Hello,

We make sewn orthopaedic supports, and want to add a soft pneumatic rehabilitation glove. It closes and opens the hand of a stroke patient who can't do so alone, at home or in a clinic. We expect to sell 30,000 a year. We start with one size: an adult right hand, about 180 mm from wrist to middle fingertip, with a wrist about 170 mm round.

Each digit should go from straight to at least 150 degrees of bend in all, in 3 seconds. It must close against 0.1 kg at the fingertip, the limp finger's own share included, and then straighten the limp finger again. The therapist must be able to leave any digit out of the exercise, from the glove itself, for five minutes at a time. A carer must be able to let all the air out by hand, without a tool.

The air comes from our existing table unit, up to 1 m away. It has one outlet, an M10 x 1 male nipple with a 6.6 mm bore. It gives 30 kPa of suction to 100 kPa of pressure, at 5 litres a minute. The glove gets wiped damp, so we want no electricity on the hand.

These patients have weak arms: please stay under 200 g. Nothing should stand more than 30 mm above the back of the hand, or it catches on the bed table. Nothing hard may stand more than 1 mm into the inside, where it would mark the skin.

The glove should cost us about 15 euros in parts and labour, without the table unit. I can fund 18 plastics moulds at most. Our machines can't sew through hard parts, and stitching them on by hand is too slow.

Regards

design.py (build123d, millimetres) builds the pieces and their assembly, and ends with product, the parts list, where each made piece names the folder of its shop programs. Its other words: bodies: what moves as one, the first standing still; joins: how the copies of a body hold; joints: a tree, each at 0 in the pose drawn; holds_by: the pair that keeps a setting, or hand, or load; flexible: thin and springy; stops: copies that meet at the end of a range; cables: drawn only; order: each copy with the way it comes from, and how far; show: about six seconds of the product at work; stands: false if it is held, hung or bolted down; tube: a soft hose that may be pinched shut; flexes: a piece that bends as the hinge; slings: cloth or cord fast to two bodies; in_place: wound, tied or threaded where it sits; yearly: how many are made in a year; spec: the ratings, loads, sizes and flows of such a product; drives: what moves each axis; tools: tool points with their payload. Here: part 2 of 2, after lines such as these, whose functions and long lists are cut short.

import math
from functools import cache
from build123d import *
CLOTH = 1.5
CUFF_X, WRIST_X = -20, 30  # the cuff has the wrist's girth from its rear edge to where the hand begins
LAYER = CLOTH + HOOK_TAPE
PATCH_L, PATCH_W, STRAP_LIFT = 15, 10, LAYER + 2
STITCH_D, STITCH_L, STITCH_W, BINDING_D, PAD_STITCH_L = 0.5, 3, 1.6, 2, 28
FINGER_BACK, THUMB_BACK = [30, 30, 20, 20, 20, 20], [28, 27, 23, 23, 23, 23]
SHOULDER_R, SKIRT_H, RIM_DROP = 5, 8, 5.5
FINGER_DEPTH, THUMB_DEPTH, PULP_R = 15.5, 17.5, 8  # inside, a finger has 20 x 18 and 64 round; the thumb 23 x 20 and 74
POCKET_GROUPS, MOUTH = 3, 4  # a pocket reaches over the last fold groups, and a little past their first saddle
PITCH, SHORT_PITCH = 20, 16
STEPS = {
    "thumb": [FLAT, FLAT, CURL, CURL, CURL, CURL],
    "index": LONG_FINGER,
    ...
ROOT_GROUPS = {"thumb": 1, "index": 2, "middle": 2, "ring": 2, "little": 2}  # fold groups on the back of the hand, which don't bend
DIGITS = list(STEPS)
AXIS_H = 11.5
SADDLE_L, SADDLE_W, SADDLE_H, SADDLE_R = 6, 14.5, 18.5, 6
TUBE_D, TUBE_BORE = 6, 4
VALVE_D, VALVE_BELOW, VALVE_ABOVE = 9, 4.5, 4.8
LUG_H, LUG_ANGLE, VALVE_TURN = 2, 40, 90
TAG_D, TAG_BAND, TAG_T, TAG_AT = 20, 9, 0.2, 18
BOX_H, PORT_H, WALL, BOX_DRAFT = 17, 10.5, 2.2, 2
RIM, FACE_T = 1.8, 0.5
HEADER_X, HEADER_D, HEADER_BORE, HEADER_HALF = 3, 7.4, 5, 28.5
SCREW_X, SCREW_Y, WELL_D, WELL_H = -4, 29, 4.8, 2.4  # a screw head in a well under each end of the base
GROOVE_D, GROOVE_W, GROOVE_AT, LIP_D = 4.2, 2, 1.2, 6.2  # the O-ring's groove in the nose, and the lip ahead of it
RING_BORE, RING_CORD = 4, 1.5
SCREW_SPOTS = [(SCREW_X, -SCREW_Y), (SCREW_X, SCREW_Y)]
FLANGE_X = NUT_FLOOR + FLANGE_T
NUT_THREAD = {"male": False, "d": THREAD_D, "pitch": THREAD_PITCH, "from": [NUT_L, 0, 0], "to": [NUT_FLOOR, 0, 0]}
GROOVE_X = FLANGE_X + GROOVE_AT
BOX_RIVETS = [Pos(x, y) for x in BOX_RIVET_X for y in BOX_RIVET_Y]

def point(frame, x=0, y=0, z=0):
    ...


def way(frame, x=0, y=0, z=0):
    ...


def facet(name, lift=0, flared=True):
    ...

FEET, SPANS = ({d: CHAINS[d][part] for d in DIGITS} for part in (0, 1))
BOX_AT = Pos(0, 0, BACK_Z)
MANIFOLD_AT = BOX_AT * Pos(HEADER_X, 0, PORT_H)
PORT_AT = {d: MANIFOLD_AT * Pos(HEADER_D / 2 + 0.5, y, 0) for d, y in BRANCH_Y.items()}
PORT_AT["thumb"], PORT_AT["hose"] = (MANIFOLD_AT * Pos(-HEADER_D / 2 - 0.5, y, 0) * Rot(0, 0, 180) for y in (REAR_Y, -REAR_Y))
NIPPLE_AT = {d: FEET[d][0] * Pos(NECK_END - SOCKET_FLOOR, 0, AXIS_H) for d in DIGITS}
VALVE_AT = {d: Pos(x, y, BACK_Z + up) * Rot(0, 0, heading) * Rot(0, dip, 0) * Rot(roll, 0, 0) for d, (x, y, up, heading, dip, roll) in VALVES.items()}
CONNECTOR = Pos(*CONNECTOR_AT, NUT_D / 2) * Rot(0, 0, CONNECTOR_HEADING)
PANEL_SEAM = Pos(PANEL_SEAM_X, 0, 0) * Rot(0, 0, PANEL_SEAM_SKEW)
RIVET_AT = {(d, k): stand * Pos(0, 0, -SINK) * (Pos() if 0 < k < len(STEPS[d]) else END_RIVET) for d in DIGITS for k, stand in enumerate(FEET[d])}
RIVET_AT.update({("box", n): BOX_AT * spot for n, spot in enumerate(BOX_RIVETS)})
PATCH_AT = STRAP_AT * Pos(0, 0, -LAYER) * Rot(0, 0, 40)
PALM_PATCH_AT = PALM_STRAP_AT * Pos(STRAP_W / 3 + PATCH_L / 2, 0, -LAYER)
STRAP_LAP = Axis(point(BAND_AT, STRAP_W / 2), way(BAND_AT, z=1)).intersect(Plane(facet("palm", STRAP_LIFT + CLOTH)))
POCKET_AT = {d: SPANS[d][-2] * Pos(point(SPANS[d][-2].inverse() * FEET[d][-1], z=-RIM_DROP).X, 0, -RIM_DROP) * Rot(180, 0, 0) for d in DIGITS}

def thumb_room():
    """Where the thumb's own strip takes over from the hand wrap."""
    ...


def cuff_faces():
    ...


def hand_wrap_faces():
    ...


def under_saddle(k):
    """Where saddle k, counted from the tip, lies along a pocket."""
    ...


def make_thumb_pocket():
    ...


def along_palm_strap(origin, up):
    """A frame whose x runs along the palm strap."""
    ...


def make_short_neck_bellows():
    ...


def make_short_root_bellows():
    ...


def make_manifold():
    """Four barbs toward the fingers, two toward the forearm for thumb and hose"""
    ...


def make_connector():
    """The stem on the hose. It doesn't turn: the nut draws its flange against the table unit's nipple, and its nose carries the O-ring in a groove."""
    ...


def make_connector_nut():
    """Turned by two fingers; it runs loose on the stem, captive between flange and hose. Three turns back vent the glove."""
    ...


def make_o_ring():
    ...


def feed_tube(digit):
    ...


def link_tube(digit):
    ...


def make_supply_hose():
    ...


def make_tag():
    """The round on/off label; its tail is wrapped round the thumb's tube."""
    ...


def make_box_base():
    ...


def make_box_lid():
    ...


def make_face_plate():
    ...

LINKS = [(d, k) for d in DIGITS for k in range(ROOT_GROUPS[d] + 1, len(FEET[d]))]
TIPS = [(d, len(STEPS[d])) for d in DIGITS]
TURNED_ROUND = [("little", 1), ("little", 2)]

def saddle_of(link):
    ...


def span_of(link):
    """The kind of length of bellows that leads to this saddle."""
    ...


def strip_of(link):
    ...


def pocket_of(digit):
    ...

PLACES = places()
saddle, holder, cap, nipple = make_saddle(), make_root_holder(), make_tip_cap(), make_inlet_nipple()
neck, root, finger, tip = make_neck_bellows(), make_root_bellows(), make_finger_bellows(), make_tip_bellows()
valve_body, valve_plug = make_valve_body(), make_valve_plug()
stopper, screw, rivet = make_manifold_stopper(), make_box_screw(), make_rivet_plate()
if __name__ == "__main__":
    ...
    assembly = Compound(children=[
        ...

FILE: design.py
        POCKET_AT["thumb"] * make_thumb_pocket(),  # Thumb pocket-1
        *[at * rivet for at in RIVET_AT.values()],  # Rivet plate
        *[at * holder for at in PLACES["Root holder"].values()],  # Root holder
        *[at * saddle for at in PLACES["Saddle"].values()],  # Saddle
        *[at * cap for at in PLACES["Tip cap"].values()],  # Tip cap
        *[at * neck for at in PLACES["Neck bellows"].values()],  # Neck bellows
        *[at * root for at in PLACES["Root bellows"].values()],  # Root bellows
        *[at * finger for at in PLACES["Finger bellows"].values()],  # Finger bellows
        *[at * tip for at in PLACES["Tip bellows"].values()],  # Tip bellows
        SPANS["little"][1] * make_short_neck_bellows(),  # Short neck bellows-1
        SPANS["little"][2] * make_short_root_bellows(),  # Short root bellows-1
        *[at * nipple for at in NIPPLE_AT.values()],  # Inlet nipple
        *[at * valve_body for at in VALVE_AT.values()],  # Valve body
        *[at * valve_plug for at in VALVE_AT.values()],  # Valve plug
        Pos() * feed_tube("thumb"),  # Thumb feed tube-1
        Pos() * feed_tube("index"),  # Index feed tube-1
        Pos() * feed_tube("middle"),  # Middle feed tube-1
        Pos() * feed_tube("ring"),  # Ring feed tube-1
        Pos() * feed_tube("little"),  # Little feed tube-1
        Pos() * link_tube("thumb"),  # Thumb link tube-1
        Pos() * link_tube("index"),  # Index link tube-1
        Pos() * link_tube("middle"),  # Middle link tube-1
        Pos() * link_tube("ring"),  # Ring link tube-1
        Pos() * link_tube("little"),  # Little link tube-1
        VALVE_AT["thumb"] * Pos(-VALVE_D / 2 - TAG_AT, 0, 0) * make_tag(),  # Tag-1
        BOX_AT * make_box_base(),  # Box base-1
        BOX_AT * make_box_lid(),  # Box lid-1
        BOX_AT * Pos(0, 0, BOX_H - FACE_T) * make_face_plate(),  # Face plate-1
        *[BOX_AT * Pos(x, y, WELL_H) * Rot(180, 0, 0) * screw for x, y in SCREW_SPOTS],  # Box screw
        MANIFOLD_AT * make_manifold(),  # Manifold-1
        *[MANIFOLD_AT * Rot(0, 0, turn) * Pos(HEADER_HALF, 0, 0) * stopper for turn in (90, -90)],  # Manifold stopper
        Pos() * make_supply_hose(),  # Supply hose-1
        CONNECTOR * make_connector(),  # Connector-1
        CONNECTOR * make_connector_nut(),  # Connector nut-1
        CONNECTOR * Pos(GROOVE_X + GROOVE_W / 2, 0, 0) * Rot(0, 90, 0) * make_o_ring(),  # O-ring-1
    ])


# ---------------------------------------------------------------- the product

PRESSURE = 0.1  # N/mm2 from the table unit; its suction is 0.03
# The glove has no pivots. Empty, a fold group bends about the slack fabric, just below this line; the hinges are those of the empty glove
PIVOT_Z = 2
# Worn, the digit keeps its length so far under the fabric's face, and the neoprene stretches besides: 5 to 7 mm from rivet to rivet in a full fist
BONE_DEPTH = {d: (RIM_DROP + (THUMB_DEPTH if d == "thumb" else FINGER_DEPTH)) / 2 for d in DIGITS}
PISTON_D = 11.6  # what the folds push with
FOLD_RATE, CLOTH_RATE = 0.35, 1  # N/mm over the stroke, of a fold group and of the neoprene under it
PISTON = math.pi / 4 * PISTON_D ** 2
START_MOMENT = round(PRESSURE * PISTON * (AXIS_H + CLOTH / 2) / 1000, 3)  # N m on a straight digit, where only the back strip takes the thrust
CLOSED = {"thumb": 35, "index": 38, "middle": 38, "ring": 38, "little": 42}  # degrees in each fold group
# The wearer's joints lead the fingers side by side, and the thumb down past them, most in the two groups at its base: roll of their axes
GUIDED = {"thumb": 15, "thumb base": 35, "index": 0, "middle": 0, "ring": 0, "little": -5}
FIST, STROKE_SECONDS = 32, 3
PAYLOAD = 0.1
BLUE, BLACK, THREAD, BINDING = "#2547c8 fabric", "#141416 fabric", "#182f8c fabric", "#26262a fabric"


def copy(name, key):
    return f"{name}-{list(PLACES[name]).index(key) + 1}"


def saddle_copy(d, k):
    return copy(saddle_of((d, k)), (d, k))


def rivet_copy(*key):
    return copy("Rivet plate", key)


def bellows_copy(d, k):
    return copy(f"{span_of((d, k))} bellows", (d, k))


def cloth_copy(d, k):
    """The fabric that leads up to saddle k."""
    if (d, k) in LINKS:
        return copy(strip_of((d, k)), (d, k))
    return "Hand wrap-1" if point(PANEL_SEAM.inverse() * FEET[d][k]).X < 0 else "Back panel-1"


def tube_copy(d, kind):
    return f"{d.title()} {kind} tube-1"


def spans(d):
    return range(1, len(FEET[d]))


def body(d, k):
    return f"{d} link {k - ROOT_GROUPS[d]}" if (d, k) in LINKS else "hand"


def joint(d, k):
    return f"{d} {k - ROOT_GROUPS[d]}"


def bend_of(d, k):
    return round(way(FEET[d][k - 1], 1).get_angle(way(FEET[d][k], 1)), 1)


def axis_of(d, k):
    if d == "thumb":
        return way(SPANS[d][k] * Rot(GUIDED["thumb base" if k <= ROOT_GROUPS[d] + 2 else d], 0, 0), y=1)
    return way(FEET["middle"][0] * Rot(GUIDED[d], 0, 0), y=1)


def end_moment(d, k):
    """What still closes a worn fold group at the end of the stroke, after the spring of its folds and of the stretched neoprene: N m.

    All groups of a digit bear the same thrust, so they share the stretch, those on the back of the hand too."""
    lever, cloth_lever = AXIS_H + BONE_DEPTH[d], BONE_DEPTH[d] - CLOTH / 2
    travel = {n: math.radians(CLOSED[d] - bend_of(d, n)) for digit, n in LINKS if digit == d}
    fed = (travel[k] - sum(travel.values()) / len(STEPS[d])) * (FOLD_RATE * lever + CLOTH_RATE * cloth_lever) / (FOLD_RATE + CLOTH_RATE)
    push, pull = PRESSURE * PISTON - FOLD_RATE * (lever * travel[k] - fed), CLOTH_RATE * (cloth_lever * travel[k] - fed)
    return round((push * lever - pull * cloth_lever) / 1000, 3)


def made(names, material, finish, **more):
    return {name: {"folder": name.lower().replace(" ", "_"), "material": material, "finish": finish, **more} for name in names}


def kinds(what):
    return [name for name in PLACES if name.endswith(what)]


def put(name, frame, x=0, y=0, z=0, travel=30):
    return {"put": [name], "from": way(frame, x, y, z), "travel": travel}


def riveted(d, k, **side):
    return [put(saddle_copy(d, k), FEET[d][k], **side), put(rivet_copy(d, k), FEET[d][k], z=-1, travel=8)]


def digit_steps(d):
    """The blocks are riveted on while the strip lies open, and the pocket closes it. The bellows is bonded into its nipple, and snapped in from the side."""
    side, turned_round = FEET[d][0], [k for digit, k in TURNED_ROUND if digit == d]
    return [
        *[step for k in range(len(FEET[d])) if k not in turned_round for step in riveted(d, k, z=1)],
        put(copy(pocket_of(d), d), POCKET_AT[d], z=1),
        {"group": f"{d} bellows", "steps": [{"put": [bellows_copy(d, 1)]}, *[put(bellows_copy(d, k), SPANS[d][k], x=1) for k in spans(d)[1:]], put(copy("Inlet nipple", d), FEET[d][0], x=-1)]},
        {"put": [f"@{d} bellows"], "path": [way(side, y=-SADDLE_W), way(side, z=60)]},
        *[step for k in turned_round for step in riveted(d, k, y=-1)],
    ]


def valve_steps(d):
    return [{"put": [copy("Valve body", d)]}, put(copy("Valve plug", d), VALVE_AT[d], z=1)]


def thread(spots, d=STITCH_D, finish=THREAD):
    return {"d": d, "finish": finish, "through": [list(spot) for spot in spots]}


def along(line, pitch):
    """Evenly spaced points of a line, each with its direction."""
    count = max(round(line.length / pitch), 1)
    return [(line @ (n / count), line % (n / count)) for n in range(count + 1)]


def pocket_stitching(d):
    """The zigzag that holds a pocket to its strip: down one side, round the tip and back."""
    half, mouth = (THUMB_BACK if d == "thumb" else FINGER_BACK)[-1] / 2 + CLOTH, under_saddle(POCKET_GROUPS) - MOUTH + 1
    with BuildLine() as rim:
        Line((mouth, half), (0, half))
        ThreePointArc((0, half), (half, 0), (0, -half))
        Line((0, -half), (mouth, -half))
    spots = []
    for n, (at, onward) in enumerate(along(rim.wire(), STITCH_L)):
        nearest = min(range(POCKET_GROUPS + 1), key=lambda k: abs(under_saddle(k) - at.X))
        spots.append((body(d, len(STEPS[d]) - nearest), point(POCKET_AT[d], at.X, at.Y, STITCH_D + n % 2 * STITCH_W), way(POCKET_AT[d], *onward)))
    return thread(spots)


def box_stitching(frame, onward=0):
    """The thread that holds a hook patch or a lap, seen on the outside of its strap; on the thumb strap it runs onward, to stiffen the pad."""
    with BuildSketch(Plane(frame * Pos(onward / 2, 0, STITCH_D / 2))) as line:
        RectangleRounded(PATCH_L - 2 + onward, PATCH_W - 2, 2)
    edges = line.sketch.wire().order_edges()
    return thread(("hand", edge @ 0, edge % 0) for edge in [*edges, edges[0]])


def cuff_edging():
    """The zigzags that join the hand wrap to cuff and panel, and the binding round the free edges of the black fabric."""
    edges = [edge for face in hand_wrap_faces() for edge in face.edges()]
    edges += [edge for face in cuff_faces() for edge in face.edges() if (edge @ 0.5).X < WRIST_X - 0.01]
    free = [edge for edge in edges if sum((edge @ 0.5 - other @ 0.5).length < 0.01 for other in edges) == 1]
    cords = []
    for seam, finish in ((Pos(WRIST_X, 0, 0), BINDING), (PANEL_SEAM, THREAD)):
        sewn = [edge for edge in free if abs(point(seam.inverse(), *edge @ 0.5).X) < 0.01]
        free = [edge for edge in free if edge not in sewn]
        for line in Wire.combine(sewn, 0.01):
            cords.append(thread((("hand", at + way(seam, (n % 2 - 0.5) * 2 * STITCH_W), onward) for n, (at, onward) in enumerate(along(line, STITCH_L))), finish=finish))
    bound = [edge for edge in free if thumb_room().distance_to(edge @ 0.5) > 0.01]
    return cords + [thread((("hand", *spot) for spot in along(line, 3 * BINDING_D)), BINDING_D, BINDING) for line in Wire.combine(bound, 0.01)]


def curl(degrees, digits=DIGITS):
    """These digits on one pressure, with this bend in every fold group as far as each goes; 0 is straight."""
    return {joint(d, k): min(degrees, CLOSED[d]) - bend_of(d, k) for d, k in LINKS if d in digits}


def valves(angle, digits):
    return {f"{d} valve": angle for d in digits}


product = {
    "name": "Soft pneumatic rehabilitation glove",
    "yearly": 30000,
    "stands": False,
    "pieces": {
        **made(["Cuff", "Hand wrap", "Strap patch", "Flap patch"], "fabric", BLACK),
        **made(["Back panel", *kinds("strip"), *kinds("pocket")], "fabric", BLUE),
        **made(["Thumb strap", "Palm strap"], "fabric", "#2a5fe0 fabric"),
        **made(kinds("bellows"), "PVC", "black rubber", flexible=True),
        **made(["Saddle", "Root holder", "Tip cap", "Rivet plate", "Inlet nipple", "Box base", "Box lid"], "ABS", "#1a1a1d plastic"),
        **made(["Manifold", "Manifold stopper"], "acetal (POM)", "#1a1a1d plastic"),
        **made(["Connector"], "acetal (POM)", "white plastic"),
        **made(["Connector nut"], "acetal (POM)", "white plastic", threads=[NUT_THREAD]),
        **made(["Valve body"], "acetal (POM)", "#d4d4d8 plastic"),
        **made(["Valve plug"], "LDPE", "white plastic"),
        **made(["Face plate"], "PET", "#2c2a30 plastic"),
        **made(["Tag"], "PET", "white plastic"),
        **{name: {"bought": "soft PVC tube 6 x 4, cut to length", "material": "soft PVC", "finish": "black rubber", "tube": TUBE_D, "flexible": True} for name in ["Supply hose", *[tube_copy(d, kind)[:-2] for d in DIGITS for kind in ("feed", "link")]]},
        "Box screw": {"bought": "TAPPING 2.2x9.5"},
        "O-ring": {"bought": f"ORING {RING_BORE}x{RING_CORD}", "material": "rubber NBR"},
    },
    "bodies": {
        "hand": ["Cuff-1"],
        **{body(d, k): [saddle_copy(d, k), rivet_copy(d, k), bellows_copy(d, k), cloth_copy(d, k), *[copy(pocket_of(d), d)] * ((d, k + 1) in TIPS)] for d, k in LINKS},
        **{f"{d} valve plug": [copy("Valve plug", d)] for d in DIGITS},
        "union nut": ["Connector nut-1"],
    },
    "joins": [
        ["Cuff-1", "Hand wrap-1", "sew"],
        ["Hand wrap-1", "Back panel-1", "sew"],
        ["Thumb strap-1", "Palm strap-1", "sew"],
        ["Strap patch-1", "Thumb strap-1", "sew"],
        ["Strap patch-2", "Palm strap-1", "sew"],
        ["Flap patch-1", "Cuff-1", "sew"],  # these two are sewn to the flap, and hooked to the turn under it
        ["Strap patch-3", "Hand wrap-1", "sew"],
        ["Strap patch-1", "Hand wrap-1", "linked"],  # these two are hook and loop
        ["Strap patch-2", "Cuff-1", "linked"],
        *[[rivet_copy(d, k), "Box base-1" if d == "box" else saddle_copy(d, k), "weld"] for d, k in RIVET_AT],  # the fabric is shut in between them
        *[[cloth_copy(d, ROOT_GROUPS[d] + 1), cloth_copy(d, ROOT_GROUPS[d]), "sew"] for d in DIGITS],
        *[[copy(pocket_of(d), d), cloth_copy(d, span), "sew"] for d, k in TIPS for span in (k - POCKET_GROUPS, k - 1, k)],
        *[[bellows_copy(d, k), saddle_copy(d, end), "snap"] for d in DIGITS for k in spans(d) for end in (k - 1, k)],
        *[[copy("Inlet nipple", d), bellows_copy(d, 1), "glue"] for d in DIGITS],
        *[[tube_copy(d, kind), end, "press"] for d in DIGITS for kind, end in (("feed", "Manifold-1"), ("feed", copy("Valve body", d)), ("link", copy("Valve body", d)), ("link", copy("Inlet nipple", d)))],
        ["Supply hose-1", "Manifold-1", "press"],
        ["Supply hose-1", "Connector-1", "press"],
        ["O-ring-1", "Connector-1", "press"],
        *[[name, half, "clamp"] for name in ("Supply hose-1", tube_copy("thumb", "feed")) for half in ("Box base-1", "Box lid-1")],
        *[[f"Manifold stopper-{k}", "Manifold-1", "weld"] for k in (1, 2)],
        ["Face plate-1", "Box lid-1", "glue"],
        ["Tag-1", "Thumb feed tube-1", "glue"],
    ],
    "joints": [
        *[{"name": joint(d, k), "type": "hinge", "on": body(d, k - 1), "moves": body(d, k), "at": point(SPANS[d][k], PITCH / 2, 0, PIVOT_Z), "axis": axis_of(d, k),
           "range": [-bend_of(d, k), CLOSED[d] - bend_of(d, k)], "flexes": bellows_copy(d, k)} for d, k in LINKS],
        *[{"name": f"{d} valve", "type": "hinge", "on": "hand", "moves": f"{d} valve plug", "at": at.position, "axis": way(at, z=1), "range": [0, VALVE_TURN],
           "holds_by": [copy("Valve plug", d), copy("Valve body", d)]} for d, at in VALVE_AT.items()],
        {"name": "union nut", "type": "hinge", "on": "hand", "moves": "union nut", "at": CONNECTOR.position, "axis": way(CONNECTOR, 1)},
    ],
    "stops": [{"joint": f"{d} valve", "at": angle, "between": [copy("Valve plug", d), copy("Valve body", d)]} for d in DIGITS for angle in (0, VALVE_TURN)],
    "slings": [
        *[[cloth_copy(d, k), body(d, k - 1), body(d, k)] for d, k in LINKS],
        *[[copy(pocket_of(d), d), body(d, k - POCKET_GROUPS), body(d, k)] for d, k in TIPS],
    ],
    # A digit is one bellows on one pressure: its fold groups can't be driven singly, nor one digit against another
    # Both ratings are for closing; rated is what is left at the end of the stroke.
    "drives": [{"joint": joint(d, k), "by": [saddle_copy(d, k - 1), bellows_copy(d, k)], "rated": end_moment(d, k), "peak": START_MOMENT, "speed": round(CLOSED[d] / STROKE_SECONDS)} for d, k in LINKS],
    "tools": [{"on": saddle_copy(d, k), "at": point(FEET[d][k], z=-FINGER_DEPTH / 2), "payload_kg": PAYLOAD} for d, k in TIPS],
    # The glove has no wire, board or sensor. Its one supply is air, -30 to +100 kPa, from the table unit:
    # connector, hose, manifold, feed tube, hand valve, link tube, nipple, and one room through all fold groups of a digit.
    # The only cords are its sewing threads and the cuff's binding.
    "cables": [*map(pocket_stitching, DIGITS), *cuff_edging(), box_stitching(PATCH_AT * Pos(0, 0, LAYER), PAD_STITCH_L),
               *map(box_stitching, (PALM_PATCH_AT * Pos(0, 0, LAYER), along_palm_strap(STRAP_LAP, way(facet("palm"), z=1))))],
    "order": [
        {"put": ["Cuff-1"]},
        put("Hand wrap-1", Pos(), x=1, travel=50),
        put("Back panel-1", Pos(), x=1, travel=50),
        *[put(cloth_copy(d, k), SPANS[d][k], z=1) for d, k in LINKS],
        put("Box base-1", Pos(), z=1),
        *[put(rivet_copy("box", n), Pos(), z=-1, travel=8) for n in range(len(BOX_RIVETS))],
        *[step for d in DIGITS for step in digit_steps(d)],
        {"group": "distributor", "steps": [
            {"put": ["Manifold-1"]},
            put("Manifold stopper-1", Pos(), y=1),
            put("Manifold stopper-2", Pos(), y=-1),
            *[put(tube_copy(d, "feed"), PORT_AT[d], x=1) for d in DIGITS],
            put("Supply hose-1", PORT_AT["hose"], x=1),
            put("Tag-1", VALVE_AT["thumb"], x=1, travel=40),
            *[step for d in DIGITS for step in ({"group": f"{d} valve", "steps": valve_steps(d)}, put(f"@{d} valve", VALVE_AT[d], x=1))],
            {"group": "plug", "steps": [{"put": ["Connector-1"]}, put("O-ring-1", CONNECTOR, x=1), put("Connector nut-1", CONNECTOR, x=-1)]},
            put("@plug", CONNECTOR, x=1),
        ]},
        put("@distributor", Pos(), z=1, travel=110),
        put("Box lid-1", Pos(), z=1),
        # Cuff and hand wrap still lie open at the palm: one screw is driven beside the cuff, the other through its hole
        {"put": ["Box screw-1", "Box screw-2"], "from": [0, 0, -1], "travel": 20},
        put("Face plate-1", Pos(), z=1),
        # Only now do the two flaps get their hook patches, and are closed
        {"put": ["Flap patch-1"], "from": [-1, 0, 0], "travel": 50},
        put("Strap patch-3", facet("palm"), x=1, travel=60),
        *[{"put": [tube_copy(d, "link")], "in_place": "threaded"} for d in DIGITS],  # pushed onto both barbs while the soft cuff is drawn apart
        {"group": "straps", "steps": [{"put": ["Thumb strap-1"]}, put("Strap patch-1", PATCH_AT, z=-1, travel=10), put("Palm strap-1", Pos(), z=-1), put("Strap patch-2", PALM_PATCH_AT, z=-1, travel=10)]},
        put("@straps", Pos(), x=1, z=-1, travel=80),
    ],
    "show": [
        {"move": curl(0), "seconds": 0.6},
        {"move": curl(FIST), "seconds": 1.4},
        {"move": curl(0), "seconds": 1.1},
        {"move": valves(VALVE_TURN, ["index", "middle"]), "seconds": 0.5},
        {"move": curl(FIST, ["thumb", "ring", "little"]), "seconds": 1.2},
        {"move": curl(0), "seconds": 0.9},
        {"move": {**valves(0, DIGITS), **{joint(d, k): 0 for d, k in LINKS}}, "seconds": 0.6},
    ],
    "spec": {
        "grams": 170,
        "mates": [["Connector nut-1", "M10x1"]],
        # Each flow ends in the closed tip, and goes back the same way on suction
        "flows": [{"of": "air", "bar": PRESSURE * 10, "in": point(CONNECTOR, FLANGE_X), "out": point(FEET[d][-1], 0, 0, AXIS_H), "open": {f"{d} valve": 0}, "shut": {f"{d} valve": VALVE_TURN}, "bore": 2} for d in DIGITS],
    },
}
